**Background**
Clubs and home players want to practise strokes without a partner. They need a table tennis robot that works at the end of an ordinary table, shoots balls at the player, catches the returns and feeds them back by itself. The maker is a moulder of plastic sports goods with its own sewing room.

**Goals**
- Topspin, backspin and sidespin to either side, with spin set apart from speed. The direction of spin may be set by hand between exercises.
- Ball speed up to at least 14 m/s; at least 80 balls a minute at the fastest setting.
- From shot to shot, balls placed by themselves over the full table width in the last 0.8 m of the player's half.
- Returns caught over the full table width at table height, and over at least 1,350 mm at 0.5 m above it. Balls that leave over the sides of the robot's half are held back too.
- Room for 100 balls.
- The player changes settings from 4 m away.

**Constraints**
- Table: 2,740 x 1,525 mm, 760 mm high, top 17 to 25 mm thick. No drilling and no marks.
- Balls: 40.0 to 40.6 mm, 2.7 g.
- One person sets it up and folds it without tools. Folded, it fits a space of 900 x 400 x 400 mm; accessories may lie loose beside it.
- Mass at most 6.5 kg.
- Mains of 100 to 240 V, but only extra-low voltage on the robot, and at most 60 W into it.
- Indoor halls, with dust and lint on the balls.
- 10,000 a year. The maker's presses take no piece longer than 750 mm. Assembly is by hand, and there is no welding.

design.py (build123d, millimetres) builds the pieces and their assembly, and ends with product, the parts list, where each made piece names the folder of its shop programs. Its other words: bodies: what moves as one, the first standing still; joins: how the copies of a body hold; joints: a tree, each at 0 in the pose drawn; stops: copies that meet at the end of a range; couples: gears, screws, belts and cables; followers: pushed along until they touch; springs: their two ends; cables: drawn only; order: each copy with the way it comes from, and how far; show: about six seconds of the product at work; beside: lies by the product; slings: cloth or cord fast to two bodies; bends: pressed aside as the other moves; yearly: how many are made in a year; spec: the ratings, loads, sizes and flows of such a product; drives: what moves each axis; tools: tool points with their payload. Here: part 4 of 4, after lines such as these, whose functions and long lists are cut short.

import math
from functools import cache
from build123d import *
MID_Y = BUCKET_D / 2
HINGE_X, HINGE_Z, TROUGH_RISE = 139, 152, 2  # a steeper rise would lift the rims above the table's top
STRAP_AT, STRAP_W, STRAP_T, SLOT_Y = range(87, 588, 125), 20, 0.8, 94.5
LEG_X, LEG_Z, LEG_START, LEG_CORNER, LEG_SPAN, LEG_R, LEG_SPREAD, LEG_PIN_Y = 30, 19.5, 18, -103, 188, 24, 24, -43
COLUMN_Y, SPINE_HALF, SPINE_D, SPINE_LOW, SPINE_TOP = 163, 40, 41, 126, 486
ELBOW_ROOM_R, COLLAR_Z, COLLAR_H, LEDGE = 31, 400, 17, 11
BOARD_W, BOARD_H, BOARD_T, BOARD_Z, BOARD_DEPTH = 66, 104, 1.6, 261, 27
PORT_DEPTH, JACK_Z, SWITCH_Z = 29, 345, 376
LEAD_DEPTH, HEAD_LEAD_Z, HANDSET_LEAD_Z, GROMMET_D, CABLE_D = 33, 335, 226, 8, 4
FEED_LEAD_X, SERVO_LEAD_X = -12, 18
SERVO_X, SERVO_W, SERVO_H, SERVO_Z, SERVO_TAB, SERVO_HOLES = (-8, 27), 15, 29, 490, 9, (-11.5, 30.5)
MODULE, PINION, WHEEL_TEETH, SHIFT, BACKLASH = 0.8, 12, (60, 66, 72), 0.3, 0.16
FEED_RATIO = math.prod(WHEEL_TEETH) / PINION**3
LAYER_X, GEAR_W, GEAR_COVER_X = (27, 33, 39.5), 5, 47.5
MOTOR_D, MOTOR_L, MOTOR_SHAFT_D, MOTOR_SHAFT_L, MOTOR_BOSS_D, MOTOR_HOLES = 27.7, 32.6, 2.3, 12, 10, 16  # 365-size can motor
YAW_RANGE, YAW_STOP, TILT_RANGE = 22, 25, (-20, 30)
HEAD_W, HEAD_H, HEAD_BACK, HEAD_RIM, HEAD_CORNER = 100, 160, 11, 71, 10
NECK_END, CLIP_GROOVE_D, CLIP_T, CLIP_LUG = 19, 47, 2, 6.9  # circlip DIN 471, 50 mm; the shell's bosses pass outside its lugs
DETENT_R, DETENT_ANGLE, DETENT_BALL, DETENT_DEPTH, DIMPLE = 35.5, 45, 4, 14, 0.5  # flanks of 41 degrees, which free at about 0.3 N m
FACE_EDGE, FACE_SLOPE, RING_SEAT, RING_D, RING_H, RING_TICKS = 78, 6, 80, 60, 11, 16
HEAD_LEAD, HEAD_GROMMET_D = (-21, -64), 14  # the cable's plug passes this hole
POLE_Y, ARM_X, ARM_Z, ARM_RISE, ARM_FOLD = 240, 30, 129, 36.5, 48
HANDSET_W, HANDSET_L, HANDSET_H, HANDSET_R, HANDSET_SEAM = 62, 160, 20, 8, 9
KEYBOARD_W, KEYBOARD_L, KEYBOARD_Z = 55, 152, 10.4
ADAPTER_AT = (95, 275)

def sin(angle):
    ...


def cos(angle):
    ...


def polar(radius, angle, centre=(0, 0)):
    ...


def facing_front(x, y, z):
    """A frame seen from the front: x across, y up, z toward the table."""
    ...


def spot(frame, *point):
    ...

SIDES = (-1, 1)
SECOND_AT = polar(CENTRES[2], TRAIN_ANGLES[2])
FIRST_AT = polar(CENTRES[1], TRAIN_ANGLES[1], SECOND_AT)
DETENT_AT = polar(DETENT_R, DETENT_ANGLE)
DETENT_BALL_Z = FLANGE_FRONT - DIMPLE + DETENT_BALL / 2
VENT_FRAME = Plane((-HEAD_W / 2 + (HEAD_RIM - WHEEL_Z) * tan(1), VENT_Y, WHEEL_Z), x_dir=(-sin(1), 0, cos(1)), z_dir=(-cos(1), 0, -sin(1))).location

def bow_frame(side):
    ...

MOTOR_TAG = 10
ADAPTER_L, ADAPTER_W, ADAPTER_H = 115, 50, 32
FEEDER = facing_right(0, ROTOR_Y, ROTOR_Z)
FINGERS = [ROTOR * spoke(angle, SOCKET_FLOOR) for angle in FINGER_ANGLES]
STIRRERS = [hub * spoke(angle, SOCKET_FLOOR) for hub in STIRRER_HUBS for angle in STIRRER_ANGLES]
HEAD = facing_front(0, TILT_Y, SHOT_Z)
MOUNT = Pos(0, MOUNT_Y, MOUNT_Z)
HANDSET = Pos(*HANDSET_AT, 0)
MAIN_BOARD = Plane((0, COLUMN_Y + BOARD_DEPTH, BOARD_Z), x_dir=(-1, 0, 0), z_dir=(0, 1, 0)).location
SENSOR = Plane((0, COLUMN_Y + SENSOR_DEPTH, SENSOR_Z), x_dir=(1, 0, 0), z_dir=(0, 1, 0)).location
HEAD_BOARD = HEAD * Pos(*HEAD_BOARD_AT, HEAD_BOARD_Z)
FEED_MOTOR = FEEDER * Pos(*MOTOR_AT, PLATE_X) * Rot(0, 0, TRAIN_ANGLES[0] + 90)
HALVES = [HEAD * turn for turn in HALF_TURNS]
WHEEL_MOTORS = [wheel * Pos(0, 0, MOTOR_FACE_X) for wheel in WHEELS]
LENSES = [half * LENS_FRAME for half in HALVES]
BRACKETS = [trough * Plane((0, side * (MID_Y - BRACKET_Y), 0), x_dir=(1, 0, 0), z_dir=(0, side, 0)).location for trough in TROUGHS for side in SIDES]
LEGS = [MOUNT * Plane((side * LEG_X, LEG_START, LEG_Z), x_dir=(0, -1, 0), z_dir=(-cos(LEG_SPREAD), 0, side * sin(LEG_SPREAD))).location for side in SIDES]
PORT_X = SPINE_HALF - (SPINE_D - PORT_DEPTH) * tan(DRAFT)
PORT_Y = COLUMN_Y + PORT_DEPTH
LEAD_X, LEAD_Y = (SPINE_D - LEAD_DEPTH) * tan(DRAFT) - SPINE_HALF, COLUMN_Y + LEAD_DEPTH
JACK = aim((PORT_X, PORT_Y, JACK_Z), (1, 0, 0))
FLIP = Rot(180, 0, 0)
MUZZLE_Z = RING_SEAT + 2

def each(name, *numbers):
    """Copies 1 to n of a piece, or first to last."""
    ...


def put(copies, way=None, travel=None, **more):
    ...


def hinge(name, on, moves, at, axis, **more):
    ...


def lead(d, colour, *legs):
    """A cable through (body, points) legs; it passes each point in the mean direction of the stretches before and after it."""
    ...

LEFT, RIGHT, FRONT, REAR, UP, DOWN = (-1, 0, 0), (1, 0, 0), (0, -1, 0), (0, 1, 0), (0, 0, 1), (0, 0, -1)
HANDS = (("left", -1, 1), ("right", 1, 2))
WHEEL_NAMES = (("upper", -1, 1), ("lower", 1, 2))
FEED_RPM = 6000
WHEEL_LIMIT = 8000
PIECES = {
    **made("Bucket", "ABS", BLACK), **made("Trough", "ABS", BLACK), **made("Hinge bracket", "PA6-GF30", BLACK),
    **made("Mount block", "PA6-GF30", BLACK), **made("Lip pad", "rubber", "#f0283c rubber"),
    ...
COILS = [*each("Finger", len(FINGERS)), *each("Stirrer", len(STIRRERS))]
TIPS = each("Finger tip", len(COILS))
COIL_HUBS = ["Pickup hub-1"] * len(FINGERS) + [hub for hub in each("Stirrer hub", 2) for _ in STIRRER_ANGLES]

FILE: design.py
BODIES = {
    "frame": ["Bucket-1"],
    **{f"{hand} trough": [f"Trough-{k}", *each("Hinge bracket", 2 * k - 1, 2 * k), *each("Bracket screw", 8 * k - 7, 8 * k)] for hand, _, k in HANDS},
    **{f"{hand} arm": [f"{hand.title()} pole-1", *(f"{name}-{k}" for name in ("Pole connector", "Snap button", "Arm bow", "Bow pin"))] for hand, _, k in HANDS},
    "mount": ["Mount block-1", "Lip pad-1"],
    **{f"{hand} leg": [f"{name}-{k}" for name in ("Leg", "Leg cap", "Leg pin")] for hand, _, k in HANDS},
    "pickup wheel": ["Feed shaft-1", "Main gear-1", "Pickup hub-1", "Shaft spacer-1", *each("Stirrer hub", 2), *each("Pickup screw", 2), *COILS, *TIPS],
    "second gear": ["Second gear-1"], "first gear": ["First gear-1"], "feed armature": ["Feed armature-1", "Motor pinion-1"],
    "elbow": ["Right elbow-1", "Left elbow-1", *each("Elbow screw", 2), *each("Pivot insert", 2), "Clamp insert-1", *each("Pivot screw", 2), "Tilt knob-1", "Servo horn-1", "Ball-6", "Ball-7"],
    "yoke": ["Tilt yoke-1", "Circlip-1"],
    "head": ["Head shell-1", "Detent spring-1", "Head grommet-1", "Head board-1", *each("Head board screw", 2), "Wheel carrier-1", *each("Carrier screw", 2), *each("Wheel motor", 2), *each("Wheel motor screw", 4), "Face-1", *each("Face screw", 2), "Spin ring-1",
             "Blue lens-1", "Red lens-1", *each("Lamp", 2), *each("Vent cover", 2), *each("Vent screw", 8)],
    **{f"{which} wheel": [f"{name}-{k}" for name in ("Wheel armature", "Wheel arbor", "Wheel hub", "Tyre", "Wheel screw")] for which, _, k in WHEEL_NAMES},
    "detent": ["Detent ball-1"], "shot ball": ["Ball-8"],
}

STRAPS = len(STRAP_AT)
STACK = [*each("Ball", 3), "White ball-1", "Ball-4", "Ball-5"]
JOINS = [
    ["Lip pad-1", "Mount block-1", "glue"], ["Bush-1", "Feeder housing-1", "press"], ["Motor pinion-1", "Feed armature-1", "press"],
    ["Pivot insert-1", "Left elbow-1", "press"], ["Pivot insert-2", "Right elbow-1", "press"], ["Clamp insert-1", "Right elbow-1", "press"],
    ["Spin ring-1", "Face-1", "glue"], ["Blue lens-1", "Face-1", "glue"], ["Red lens-1", "Face-1", "glue"], ["Lamp-1", "Blue lens-1", "glue"], ["Lamp-2", "Red lens-1", "glue"],
    ["Power switch-1", "Spine-1", "snap"], ["Display window-1", "Handset front-1", "glue"],
    ["Supply plug-1", "Jack-1", "press"],  # the jack's contact spring holds it
    ["Display-1", "Handset board-1", "solder"],  # by its four pins, which aren't drawn
    *([f"{a}-{k}", f"{b}-{k}", how] for k in (1, 2) for a, b, how in (("Leg cap", "Leg", "press"), ("Leg pin", "Leg", "press"), ("Bow pin", "Arm bow", "press"), ("Wheel arbor", "Wheel armature", "press"), ("Tyre", "Wheel hub", "overmould"))),
    *([f"Snap button-{k}", holder, "snap"] for hand, _, k in HANDS for holder in (f"Pole connector-{k}", f"{hand.title()} pole-1")),
    *([nut, "Pole bracket-1", "press"] for nut in each("Pole nut", 5)), *([washer, "Pole bracket-1", "glue"] for washer in each("Friction washer", 2)),
    *([coil, holder, "press"] for coil, hub, tip in zip(COILS, COIL_HUBS, TIPS) for holder in (hub, tip)),
    *([pin, "Feeder housing-1", "press"] for pin in each("Gear pin", 2)),
    ["Gusset-1", "Mast sleeve-1", "sew"],
    *([cloth, "Back net-1", "sew"] for cloth in ("Mast sleeve-1", *each("Arm sleeve", 2), "Gusset-1", "Top binding-1", "Hem binding-1", *each("Curtain", 4), "Left wing-1", "Right wing-1")),
    *([tape, "Hem binding-1", "sew"] for tape in (*each("Strap", 2 * STRAPS), "Hem pad-1")), ["Hem pad-1", "Rear cover-1", "glue"],
    *([f"Post loop-{k}", f"{hand.title()} tail-1", "sew"] for hand, _, k in HANDS),
    *([f"{hand} {a}-1", f"{hand} {b}-1", "sew"] for hand in ("Left", "Right") for a, b in (("skirt", "wing"), ("tail", "skirt"))),
    *([f"Wing tab-{k}", f"{hand.title()} skirt-1", "sew"] for hand, _, k in HANDS),
    *([f"{part} binding-{k}", f"{hand.title()} {part.lower()}-1", "sew"] for hand, _, k in HANDS for part in ("Wing", "Skirt")),
]

FOLDED = 90 - TROUGH_RISE
JOINTS = [
    hinge("feed", "frame", "pickup wheel", spot(FEEDER, 0, 0, LAYER_X[0]), RIGHT),
    hinge("second gear", "frame", "second gear", spot(FEEDER, *SECOND_AT, LAYER_X[2]), RIGHT),
    hinge("first gear", "frame", "first gear", spot(FEEDER, *FIRST_AT, LAYER_X[1]), RIGHT),
    hinge("feed motor", "frame", "feed armature", spot(FEED_MOTOR, 0, 0, 0), RIGHT),
    hinge("yaw", "frame", "elbow", (0, COLUMN_Y, COLLAR_Z + COLLAR_H / 2), UP, range=[-YAW_RANGE, YAW_RANGE]),
    hinge("tilt", "elbow", "yoke", spot(HEAD, 0, 0, 0), LEFT, range=list(TILT_RANGE), holds_by=["Tilt knob-1", "Tilt yoke-1"]),
    hinge("roll", "yoke", "head", spot(HEAD, 0, 0, NECK_END - 4), FRONT, range=[-90, 90], holds_by=["Detent ball-1", "Tilt yoke-1"]),
    {"name": "detent", "type": "slide", "on": "head", "moves": "detent", "at": list(spot(HEAD, *DETENT_AT, DETENT_BALL_Z)), "axis": list(FRONT), "range": [0, DIMPLE + 0.3]},
    *(hinge(f"{which} wheel", "head", f"{which} wheel", spot(WHEEL_MOTORS[k - 1], 0, 0, 0), (way, 0, 0)) for which, way, k in WHEEL_NAMES),
    {"name": "shot", "type": "slide", "on": "head", "moves": "shot ball", "at": list(spot(HEAD, 0, 0, MUZZLE_Z)), "axis": list(FRONT), "range": [0, 400], "comes_out": True, "holds_by": "load"},
    # The locknuts of the mount and the troughs are set so that these stay where they are put
    hinge("mount", "frame", "mount", spot(MOUNT, 0, 0, 0), RIGHT, range=[0, 90], holds_by=["Bucket-1", "Mount block-1"]),
    *(hinge(f"{hand} leg", "mount", f"{hand} leg", spot(LEGS[k - 1], 30, 0, 0), (0, -side, 0), range=[0, LEG_SPREAD], holds_by="hand") for hand, side, k in HANDS),
    *(hinge(f"{hand} arm", "frame", f"{hand} arm", (side * ARM_X, POLE_Y, ARM_Z), (0, -side, 0), range=[0, ARM_FOLD], holds_by=[f"Friction washer-{k}", f"{hand.title()} pole-1"]) for hand, side, k in HANDS),
    *(hinge(f"{hand} trough", "frame", f"{hand} trough", (side * HINGE_X, MID_Y, HINGE_Z), (0, -side, 0), range=[0, FOLDED], after={f"{hand} leg": LEG_SPREAD},
            holds_by=[f"Hinge bolt-{2 * k}", f"Hinge bracket-{2 * k}"]) for hand, side, k in HANDS),
]

STOPS = [
    *({"joint": "tilt", "at": at, "between": ["Tilt yoke-1", "Right elbow-1"]} for at in TILT_RANGE),
    *({"joint": "roll", "at": at, "between": ["Head shell-1", "Tilt yoke-1"]} for at in (-90, 90)),
    *({"joint": "mount", "at": at, "between": ["Mount block-1", "Bucket-1"]} for at in (0, 90)),
    *({"joint": f"{hand} leg", "at": at, "between": [f"Leg pin-{k}", "Mount block-1"]} for hand, _, k in HANDS for at in (0, LEG_SPREAD)),
    *({"joint": f"{hand} arm", "at": at, "between": [f"{hand.title()} pole-1", "Pole bracket-1"]} for hand, _, k in HANDS for at in (0, ARM_FOLD)),
    *({"joint": f"{hand} trough", "at": at, "between": [copy, "Bucket-1"]} for hand, _, k in HANDS for at, copy in ((0, f"Trough-{k}"), (FOLDED, f"Hinge bracket-{2 * k}"))),
]

# The net is sewn into one; it hangs on the arms by its sleeves and on the troughs by its straps, and is pushed together as they fold.
SLINGS = [
    *([f"Arm sleeve-{k}", "frame", f"{hand} arm"] for hand, _, k in HANDS),
    *([strap, "frame", f"{hand} trough"] for hand, _, k in HANDS for strap in each("Strap", STRAPS * (k - 1) + 1, STRAPS * k)),
]
BENDS = [[cloth, f"Trough-{k}"] for hand, _, k in HANDS for cloth in ("Back net-1", "Top binding-1", f"{hand.title()} wing-1", f"Wing binding-{k}", *each("Curtain", 2 * k - 1, 2 * k))]

# JST sockets: pitch, and where the wires leave a mated plug from the side (beyond the pins, above the board) or from the top
SERIES = {"PH": (2, 8, 2.5, 8), "XH": (2.5, 12, 3, 9.8), "VH": (3.96, 18, 4.5, 16.5)}
# Series, the middle of its pins, the way that its wires leave (None for upward), and its nets from pin 1
MAIN_SOCKETS = {
    "supply": ("VH", (-19.2, 37), 90, ("VIN", "GND")), "servo": ("XH", (-8, 42.5), 90, ("SERVO", "+5V", "GND")), "sensor": ("PH", (3, 45.5), 90, ("GND", "BALL", "+5V")),
    "wheels": ("XH", (16, 42.5), 90, ("UPPER_A", "UPPER_B", "LOWER_A", "LOWER_B")), "handset": ("PH", (8, -35), 0, ("+5V", "TX", "RX", "GND")), "feed": ("XH", (20, -42.5), 270, ("FEED_B", "FEED_A")),
}
WHEEL_NETS = MAIN_SOCKETS["wheels"][3]
HEAD_SOCKETS = {
    "column": ("XH", (3, -8.3), None, WHEEL_NETS),
    "upper motor": ("XH", (-4.5, -0.8), None, WHEEL_NETS[:2]), "lower motor": ("XH", (4.5, -0.8), None, WHEEL_NETS[2:]),
    "upper lamp": ("PH", (-7, 8), None, WHEEL_NETS[:2]), "lower lamp": ("PH", (2, 8), None, WHEEL_NETS[2:]),
}
HANDSET_PLUG = (0, -62)
LOOM_Y, CRIMP_AT, WIRE_STRAIGHT = 200, 4, 4
SERVO_WAY = ((198, 460), (197, SPINE_TOP), (191, 503), (COLUMN_Y + SERVO_W / 2, 511))
SUPPLY_V, SUPPLY_A, LOGIC_V = 12, 4, 5


def pin_at(socket, number):
    series, at, way, nets = socket
    return polar(SERIES[series][0] * (number - (len(nets) + 1) / 2), 0 if way is None else way + 90, at)


def plug(name, number):
    """A wire's crimp in its plug, where it leaves the plug, and a point further out."""
    board, socket = (MAIN_BOARD, MAIN_SOCKETS[name]) if name in MAIN_SOCKETS else (HEAD_BOARD, HEAD_SOCKETS[name])
    (_, reach, height, top), way, at = SERIES[socket[0]], socket[2], pin_at(socket, number)
    if way is None:
        return [spot(board, *at, BOARD_T + z) for z in (CRIMP_AT, top, top + WIRE_STRAIGHT)]
    return [spot(board, *polar(out, way, at), BOARD_T + height) for out in (CRIMP_AT, reach, reach + WIRE_STRAIGHT)]


def hank(frame, turns):
    """Spare cable in loops: the radius of each turn, and its place along the frame's z at its start and its end."""
    return [spot(frame, *polar(radius, 20 + angle), start + (end - start) * angle / 360) for radius, start, end in turns for angle in range(0, 360, 60)]


HANDSET_HANK = hank(facing_front(-172, 216, 165), [(64, 0, 0), *((radius, -4.2 * k, -4.2 * (k + step)) for radius, step, first in ((51, 1, 0), (46, -1, 4), (41, 1, 0)) for k in range(first, first + 4 * step, step))][:-1])
SUPPLY_HANK = hank(Pos(ADAPTER_AT[0] + 108, ADAPTER_AT[1] + 38, 2) * Rot(0, 0, -90), [(42, 3.7 * k, 3.7 * (k + 1)) for k in range(5)])
CORES = ("red", "black", "yellow", "blue")


def in_head(*points):
    return [spot(HEAD, *at) for at in points]


def wheel_leads(k):
    """From the head's board to both tags of a wheel motor, and to its lamp."""
    motor = ([[(-37, -33, 38), (-35, -13, 36), (-36, 10, 36), (-42, 24, 35), (-46, 37, 35)], [(-34, -34, 42), (-33, -12, 44), (-36, 10, 50), (-42, 24, 54), (-46, 37, 55)]],
             [[(-22, -44, 40), (-14, -48, 32), (-12, -51, 22), (-4, -54, 15.5), (10, -55, 15.5), (34, -54, 18), (45.8, -48, 26)], [(-21, -43, 38), (-15.5, -46, 31), (-13.5, -49, 21), (-4, -57, 15.5), (10, -60, 15.5), (34, -60, 20), (45.8, -54, 36), (46, -50, 50)]])[k]
    lamp = ([(-35, -22, 56), (-33, 0, 63), (-32, 26, 65), (-26, 58, 65), (-10, 72, 61)], [(-28, -40, 52), (-22, -62, 60), (-10, -72, 61)])[k]
    name = WHEEL_NAMES[k][0]
    for number, (colour, side, way) in enumerate(zip(CORES, SIDES, motor), 1):
        yield lead(1.3, colour, ("head", *plug(f"{name} motor", number), *in_head(*way), spot(WHEEL_MOTORS[k], side * MOTOR_TAG, 0, -MOTOR_L - 2)))
        yield lead(0.8, colour, ("head", *plug(f"{name} lamp", number), *in_head(*((x + side * 0.5, y, z + side * 0.5) for x, y, z in lamp)), spot(LENSES[k], side * 1.2, 0, -11.5)))


# 12 V, 4 A: adapter with its own fuse and current limit, plug, jack, rocker switch (cuts every drive), supply plug, 4 A fuse; 3.6 A in steady running.
#   Upper and lower wheel motor (1.4 A each) and their 12 V lamps: bridges U4, U5, which brake too and limit each to 3 A; four-core cable of 0.34 mm2 to the head's board.
#     The controller reads both shunts: it lets one wheel speed up at a time, keeps the sum under 4 A, and stops all if a wheel stays at its limit for 2 s.
#     In short gaps between pulses it reads the voltage that each wheel motor makes, which rises with speed, and so holds both under WHEEL_LIMIT.
#   Feed motor (0.4 A, limited to 0.5 A): bridge U3, two wires.
# 5 V, 2 A: converter U2 on the main board.
#   Yaw servo (0.6 A) with its potentiometer: a timer output, three-core lead. Ball sensor: an input, three-core lead.
#   Handset with its run/pause key: serial line, 4.5 m of four-core cable. No holding brakes, encoders or fans.
# The leads end in keyed plugs on the boards' sockets; the plugs and the adapter's mains cord aren't drawn
CABLES = [
    lead(3.5, "black", ("frame", (ADAPTER_AT[0] + ADAPTER_L / 2, ADAPTER_AT[1], 16), (ADAPTER_AT[0] + 74, ADAPTER_AT[1] - 4, 8), *SUPPLY_HANK, (192, 262, 32), (176, 238, 64), (125, 222, 130), (100, 208, 178), (97, 202, 195), (98, 196, 260),
                        (92, PORT_Y, 328), (78, PORT_Y, JACK_Z - 1), spot(JACK, 0, 0, 26))),
    lead(1.6, "red", ("frame", spot(JACK, 0, 0, -13), (20, PORT_Y + 1, JACK_Z + 6), (17, PORT_Y + 1, SWITCH_Z - 12), (PORT_X - 17, PORT_Y, SWITCH_Z - 3))),
    lead(1.6, "red", ("frame", (PORT_X - 17, PORT_Y, SWITCH_Z + 3), (15, 197, SWITCH_Z), (13, LOOM_Y + 1, 355), (15, LOOM_Y - 1, 335), *plug("supply", 1)[::-1])),
    lead(1.6, "black", ("frame", spot(JACK, 0, 0, -13), (21.5, PORT_Y + 2, JACK_Z - 7), *plug("supply", 2)[::-1])),
    *(lead(1.1, colour, ("frame", *plug("sensor", k + 2), (2 * k - 1.5, LOOM_Y - 1, 333), spot(SENSOR, 2.5 * k, 5, BOARD_T + 4))) for k, colour in enumerate(("black", "white", "red"), -1)),
    *(lead(1.1, colour, ("frame", *plug("servo", k + 2), (8 + 1.3 * k, LOOM_Y + 2, 340), (9 + 1.3 * k, LOOM_Y + 2, 390), *((SERVO_LEAD_X + 1.3 * k, y, z) for y, z in SERVO_WAY)))
      for k, colour in enumerate(("orange", "red", "brown"), -1)),
    *(lead(1.3, colour, ("frame", *plug("feed", number), (FEED_LEAD_X - 3 - side, 196, 180), (FEED_LEAD_X - side, 195, 140), (FEED_LEAD_X - side, 192, 118), (-15 - side * 1.5, 190.5, 80), (-17 - side * 1.5, 186, 54),
                         spot(FEED_MOTOR, side * MOTOR_TAG, 0, -MOTOR_L - 2))) for number, (colour, side) in enumerate(zip(CORES, SIDES), 1)),
    *(lead(1.3, colour, ("frame", *plug("wheels", number), (-22 + number, LEAD_Y, HEAD_LEAD_Z - 6 + number), (LEAD_X + 8, LEAD_Y, HEAD_LEAD_Z))) for number, colour in enumerate(CORES, 1)),
    lead(CABLE_D, "black", ("frame", *((LEAD_X + x, LEAD_Y, HEAD_LEAD_Z) for x in (8, 0, -8)), (-78, 198, 357), (-108, 199, 335), (-104, 197, 292), (-72, 186, 298), (-56, 162, 335), (-42, 132, 378)),
         ("head", *(spot(HEAD, *HEAD_LEAD, HEAD_BACK + z) for z in (-12, 0, 18)))),
    *(lead(1.3, colour, ("head", *plug("column", number), *in_head((-31 + 2 * number, -57, 40), (*HEAD_LEAD, HEAD_BACK + 23), (*HEAD_LEAD, HEAD_BACK + 18)))) for number, colour in enumerate(CORES, 1)),
    *wheel_leads(0), *wheel_leads(1),
    *(lead(1.1, colour, ("frame", *plug("handset", number), (LEAD_X + 8, LEAD_Y, HANDSET_LEAD_Z))) for number, colour in enumerate(CORES, 1)),
    lead(CABLE_D, "black", ("frame", *((LEAD_X + x, LEAD_Y, HANDSET_LEAD_Z) for x in (8, 0, -8)), (-62, LEAD_Y + 1, HANDSET_LEAD_Z - 8), (-78, 199, 199), (-92, 207, 186), (-104, 215, 180),
                            *HANDSET_HANK, (-140, 238, 125), (-160, 236, 75), (-150, 232, 20), (-100, 222, 3), (-70, 170, 2.2), (50, 40, 2.2), (85, -60, 2.2), (84, -240, 2.2),
                            spot(HANDSET, 48, -122, 2.2), spot(HANDSET, 10, -122, 3), spot(HANDSET, 0, -HANDSET_L / 2 - 12, HANDSET_SEAM - 2.5), spot(HANDSET, 0, -HANDSET_L / 2 + 5, HANDSET_SEAM - 2.5), spot(HANDSET, *HANDSET_PLUG, KEYBOARD_Z - 3.5))),
]


def group(name, *steps):
    return {"group": name, "steps": list(steps)}


def outward(frame):
    return tuple((frame * Pos(0, 0, 1)).position - frame.position)


def along_arm(side, way):
    return way * side * cos(ARM_RISE), 0, way * sin(ARM_RISE)


SHOOTER = [
    *(group(f"{which} wheel", put(f"Wheel hub-{k}"), put(f"Tyre-{k}", RIGHT, 30)) for which, _, k in WHEEL_NAMES),
    group("carrier", put("Wheel carrier-1"), *(step for which, way, k in WHEEL_NAMES for step in (
        put([f"Wheel motor-{k}", f"Wheel armature-{k}"], (way, 0, 0), 50), put(each("Wheel motor screw", 2 * k - 1, 2 * k), (-way, 0, 0), 50), put(f"Wheel arbor-{k}", (-way, 0, 0), 50),
        put(f"@{which} wheel", (-way, 0, 0), 50), put(f"Wheel screw-{k}", (-way, 0, 0), 40)))),
    group("face", put("Face-1"), put("Spin ring-1", FRONT, 20), *(step for k, (colour, lens) in enumerate(zip(("Blue", "Red"), LENSES), 1) for step in (
        put(f"{colour} lens-1", outward(lens), 15), put(f"Lamp-{k}", outward(lens * FLIP), 20)))),
    group("head", put("Head shell-1"), put("Head grommet-1", REAR, 10), put("Detent spring-1", REAR, 25), put("Detent ball-1", REAR, 15), put("Tilt yoke-1", REAR, 30), put("Circlip-1", FRONT, 60),
          put("Head board-1", FRONT, 60), put(each("Head board screw", 2), FRONT, 60), put("@carrier", FRONT, 70), put(each("Carrier screw", 2), FRONT, 70), put("@face", FRONT, 40), put(each("Face screw", 2), REAR, 65),
          *(step for k, half in enumerate(HALVES) for step in (put(f"Vent cover-{k + 1}", outward(half * VENT_FRAME), 10), put(each("Vent screw", 4 * k + 1, 4 * k + 4), outward(half * VENT_FRAME), 12)))),
]

ORDER = [
    *(group(hub.lower(), put(hub), *(put(copy, outward(frame), 12) for coil, tip, on, frame in zip(COILS, TIPS, COIL_HUBS, FINGERS + STIRRERS) if on == hub for copy in (coil, tip))) for hub in dict.fromkeys(COIL_HUBS)),
    group("feeder", put("Feeder housing-1"), put("Bush-1", RIGHT, 35), put(each("Gear pin", 2), RIGHT, 35), put(["Feed motor-1", "Feed armature-1"], LEFT, 65), put(each("Feed motor screw", 2), RIGHT, 35),
          *(put(f"{name}-1", RIGHT, 125) for name in ("Motor pinion", "First gear", "Second gear", "Feed shaft", "Main gear", "Gear cover")), put(each("Gear cover screw", 3), RIGHT, 20),
          put("@pickup hub-1", LEFT, 85), put("Shaft spacer-1", LEFT, 65), put("Feeder cheek-1", LEFT, 65), put(each("Cheek screw", 3), LEFT, 25),
          *(step for _, side, k in HANDS for step in (put(f"@stirrer hub-{k}", (side, 0, 0), 25), put(f"Pickup screw-{k}", (side, 0, 0), 15)))),
    group("elbow", put("Right elbow-1"), put(["Pivot insert-2", "Clamp insert-1"], RIGHT, 10), put("Ball-6", LEFT, 45), put("Ball-7", LEFT, 45), put("Left elbow-1", LEFT, 35), put("Pivot insert-1", LEFT, 10), put(each("Elbow screw", 2), LEFT, 40), put("Yaw collar-1", DOWN, 25)),
    group("yaw drive", put("Top housing-1"), put(["Yaw servo-1", "Servo horn-1"], DOWN, 45), put(each("Servo screw", 2), DOWN, 35)),
    *SHOOTER,
    group("column", put("Spine-1"), put("Check spring-1", REAR, 35), put(each("Spring screw", 2), REAR, 25), put("Ball sensor-1", REAR, 25), put(each("Sensor screw", 2), REAR, 25),
          put("Main board-1", REAR, 20), put(each("Board screw", 4), REAR, 30), put("Jack-1", RIGHT, 20), put("Jack nut-1", path=[[-12, 0, 0], [0, 25, 0]]), put("Power switch-1", RIGHT, 25), put(["Column grommet-1", "Handset grommet-1"], REAR, 15),
          put("@feeder", FRONT, 130), put(each("Feeder screw", 2), FRONT, 130), put("@elbow", path=[[0, 0, 0.3], [0, -90, 0]]), put(each("Collar screw", 2), FRONT, 80),
          put("Ball-1", path=[[0, 0, 40], [0, -60, 0]]), put("Ball-5", path=[[0, 0, -20], [0, -60, 0]]), *(put(ball, FRONT, 60) for ball in STACK[1:-1]), put("Clear cover-1", FRONT, 40), put(each("Cover screw", 4), FRONT, 40),
          put("@yaw drive", UP, 25), put(each("Housing screw", 2), UP, 55),
          put(["Rear cover-1", "Spring cover-1"], REAR, 60), put(each("Rear screw", 8), REAR, 20), put("@head", FRONT, 50), put("Pivot screw-1", LEFT, 30), put("Pivot screw-2", RIGHT, 30), put("Tilt knob-1", RIGHT, 30)),
    *(group(f"{hand} leg", put(f"Leg-{k}"), put(f"Leg cap-{k}", REAR, 25)) for hand, _, k in HANDS),
    group("mount", put("Mount block-1"), put("Lip pad-1", FRONT, 10), *(step for hand, side, k in HANDS for step in (put(f"@{hand} leg", FRONT, 80), put(f"Leg pin-{k}", (side * sin(LEG_SPREAD), 0, cos(LEG_SPREAD)), 25)))),
    *(group(f"{hand} trough", put(f"Trough-{k}"), *(step for n in (2 * k - 1, 2 * k) for step in (
        put(f"Hinge bracket-{n}", outward(BRACKETS[n - 1]), 15), put(each("Bracket screw", 4 * n - 3, 4 * n), outward(BRACKETS[n - 1] * FLIP), 25)))) for hand, _, k in HANDS),
    group("net", put("Back net-1"), put(["Top binding-1", "Hem binding-1"], FRONT, 20), put(each("Curtain", 4), FRONT, 40), put("Gusset-1", REAR, 30),
          *(put(f"{name}-1", FRONT, 300) for name in ("Left wing", "Right wing", "Left skirt", "Right skirt")), put([*each("Wing binding", 2), *each("Skirt binding", 2), *each("Wing tab", 2)], FRONT, 30), put(["Left tail-1", "Right tail-1"], REAR, 100),
          put("Post loop-1", RIGHT, 170), put("Post loop-2", LEFT, 170), put("Hem pad-1", FRONT, 10)),
    group("handset", put("Handset front-1"), put("Display window-1", UP, 5), put([*each("Key", 8), "Run key-1", *each("Rocker", 4)], DOWN, 20), put("Display-1", DOWN, 15), put("Handset board-1", DOWN, 10),
          put("Strain relief-1", DOWN, 10), put("Handset back-1", DOWN, 10), put(each("Handset screw", 4), DOWN, 25)),
    group("pole bracket", put("Pole bracket-1"), put(each("Pole nut", 5), FRONT, 25), put(each("Friction washer", 2), REAR, 15)),
    put("Bucket-1"), put("@column", UP, 190), put("@pole bracket", REAR, 30), put(each("Column bolt", 4), REAR, 60), put(each("Wing nut", 4), FRONT, 20),
    put("@mount", path=[[0, 0, 0.2], [0, -120, 0]]), put("Mount nut-1", RIGHT, 50), put("Mount bolt-1", LEFT, 160),
    put(each("Hinge nut", 4), UP, 40), *(put(f"@{hand} trough", UP, 70) for hand, _, _ in HANDS), *(put(f"Hinge bolt-{n}", outward(bracket), 25) for n, bracket in enumerate(BRACKETS, 1)),
    put("@net", in_place="tied"), put(each("Strap", 2 * STRAPS), in_place="tied"),  # the sleeves and one end of each strap are sewn to the net before it is hung
    put("Mast-1", UP, 420), put("Mast sleeve-1", along="Mast-1"), put(["Left pole-1", "Right pole-1"], REAR, 20), put("Pole plate-1", REAR, 15), put(each("Plate screw", 2), REAR, 20), put(each("Pole bolt", 5), REAR, 35),
    *(step for hand, side, k in HANDS for step in (
        group(f"{hand} bow", put(f"Arm bow-{k}"), put(f"Pole connector-{k}", along_arm(side, -1), 45), put(f"Bow pin-{k}", outward(bow_frame(side) * Rot(90, 0, 0)), 15), put(f"Snap button-{k}", along_arm(side, -1), 40)),
        put(f"@{hand} bow", along_arm(side, 1), 45), put(f"Arm sleeve-{k}", along=f"Arm bow-{k}"))),
    put("@handset", UP, 30), put("Mains adapter-1", REAR, 60), put("Supply plug-1", RIGHT, 15), put("Ball-8", FRONT, 45),
]

product = {
    "name": "Table tennis robot with recycling net",
    "yearly": 10000,
    "pieces": PIECES,
    "bodies": BODIES,
    "joins": JOINS,
    "joints": JOINTS,
    "stops": STOPS,
    "couples": [
        {"follows": "second gear", "drive": "feed", "ratio": -WHEEL_TEETH[2] / PINION, "between": ["Second gear-1", "Main gear-1"]},
        {"follows": "first gear", "drive": "second gear", "ratio": -WHEEL_TEETH[1] / PINION, "between": ["First gear-1", "Second gear-1"]},
        {"follows": "feed motor", "drive": "first gear", "ratio": -WHEEL_TEETH[0] / PINION, "between": ["Motor pinion-1", "First gear-1"]},
    ],
    "followers": [{"joint": "detent", "between": ["Detent ball-1", "Tilt yoke-1"], "toward": -1}],
    "springs": [{"copy": "Detent spring-1", "from": ["detent", list(spot(HEAD, *DETENT_AT, DETENT_BALL_Z + DETENT_BALL / 2))], "to": ["head", list(spot(HEAD, *DETENT_AT, HEAD_BACK + DETENT_DEPTH))]}],
    "slings": SLINGS,
    "bends": BENDS,
    "drives": [
        {"joint": "feed", "by": ["Feed motor-1", "Feed armature-1"], "rated": 0.6, "peak": 0.8, "speed": int(6 * FEED_RPM / FEED_RATIO)},
        {"joint": "yaw", "by": ["Yaw servo-1", "Servo horn-1"], "rated": 0.3, "peak": 0.6, "speed": 300},
        *({"joint": f"{which} wheel", "by": [f"Wheel motor-{k}", f"Wheel armature-{k}"], "rated": 0.007, "peak": 0.015, "speed": 6 * WHEEL_LIMIT} for which, _, k in WHEEL_NAMES),
    ],
    "tools": [{"on": "Spin ring-1", "at": list(spot(HEAD, 0, 0, RING_SEAT + RING_H)), "payload_kg": 0.0027}],
    "cables": CABLES,
    "order": ORDER,
    "beside": ["Mains adapter-1"],
    "show": [
        {"move": {"feed": 180 * k, "upper wheel": 1800 * k, "lower wheel": 1080 * k, **aimed}, "seconds": 1, "steady": True}
        for k, aimed in enumerate(({"yaw": -YAW_RANGE}, {"yaw": YAW_RANGE}, {"yaw": 0, "tilt": 25, "roll": -45}, {"tilt": -10, "roll": 45}, {"yaw": -15, "tilt": 15, "roll": 0}, {"shot": 400}), 1)
    ],
    "spec": {"grams": 5500, "volts": SUPPLY_V, "watts": SUPPLY_V * SUPPLY_A},
}
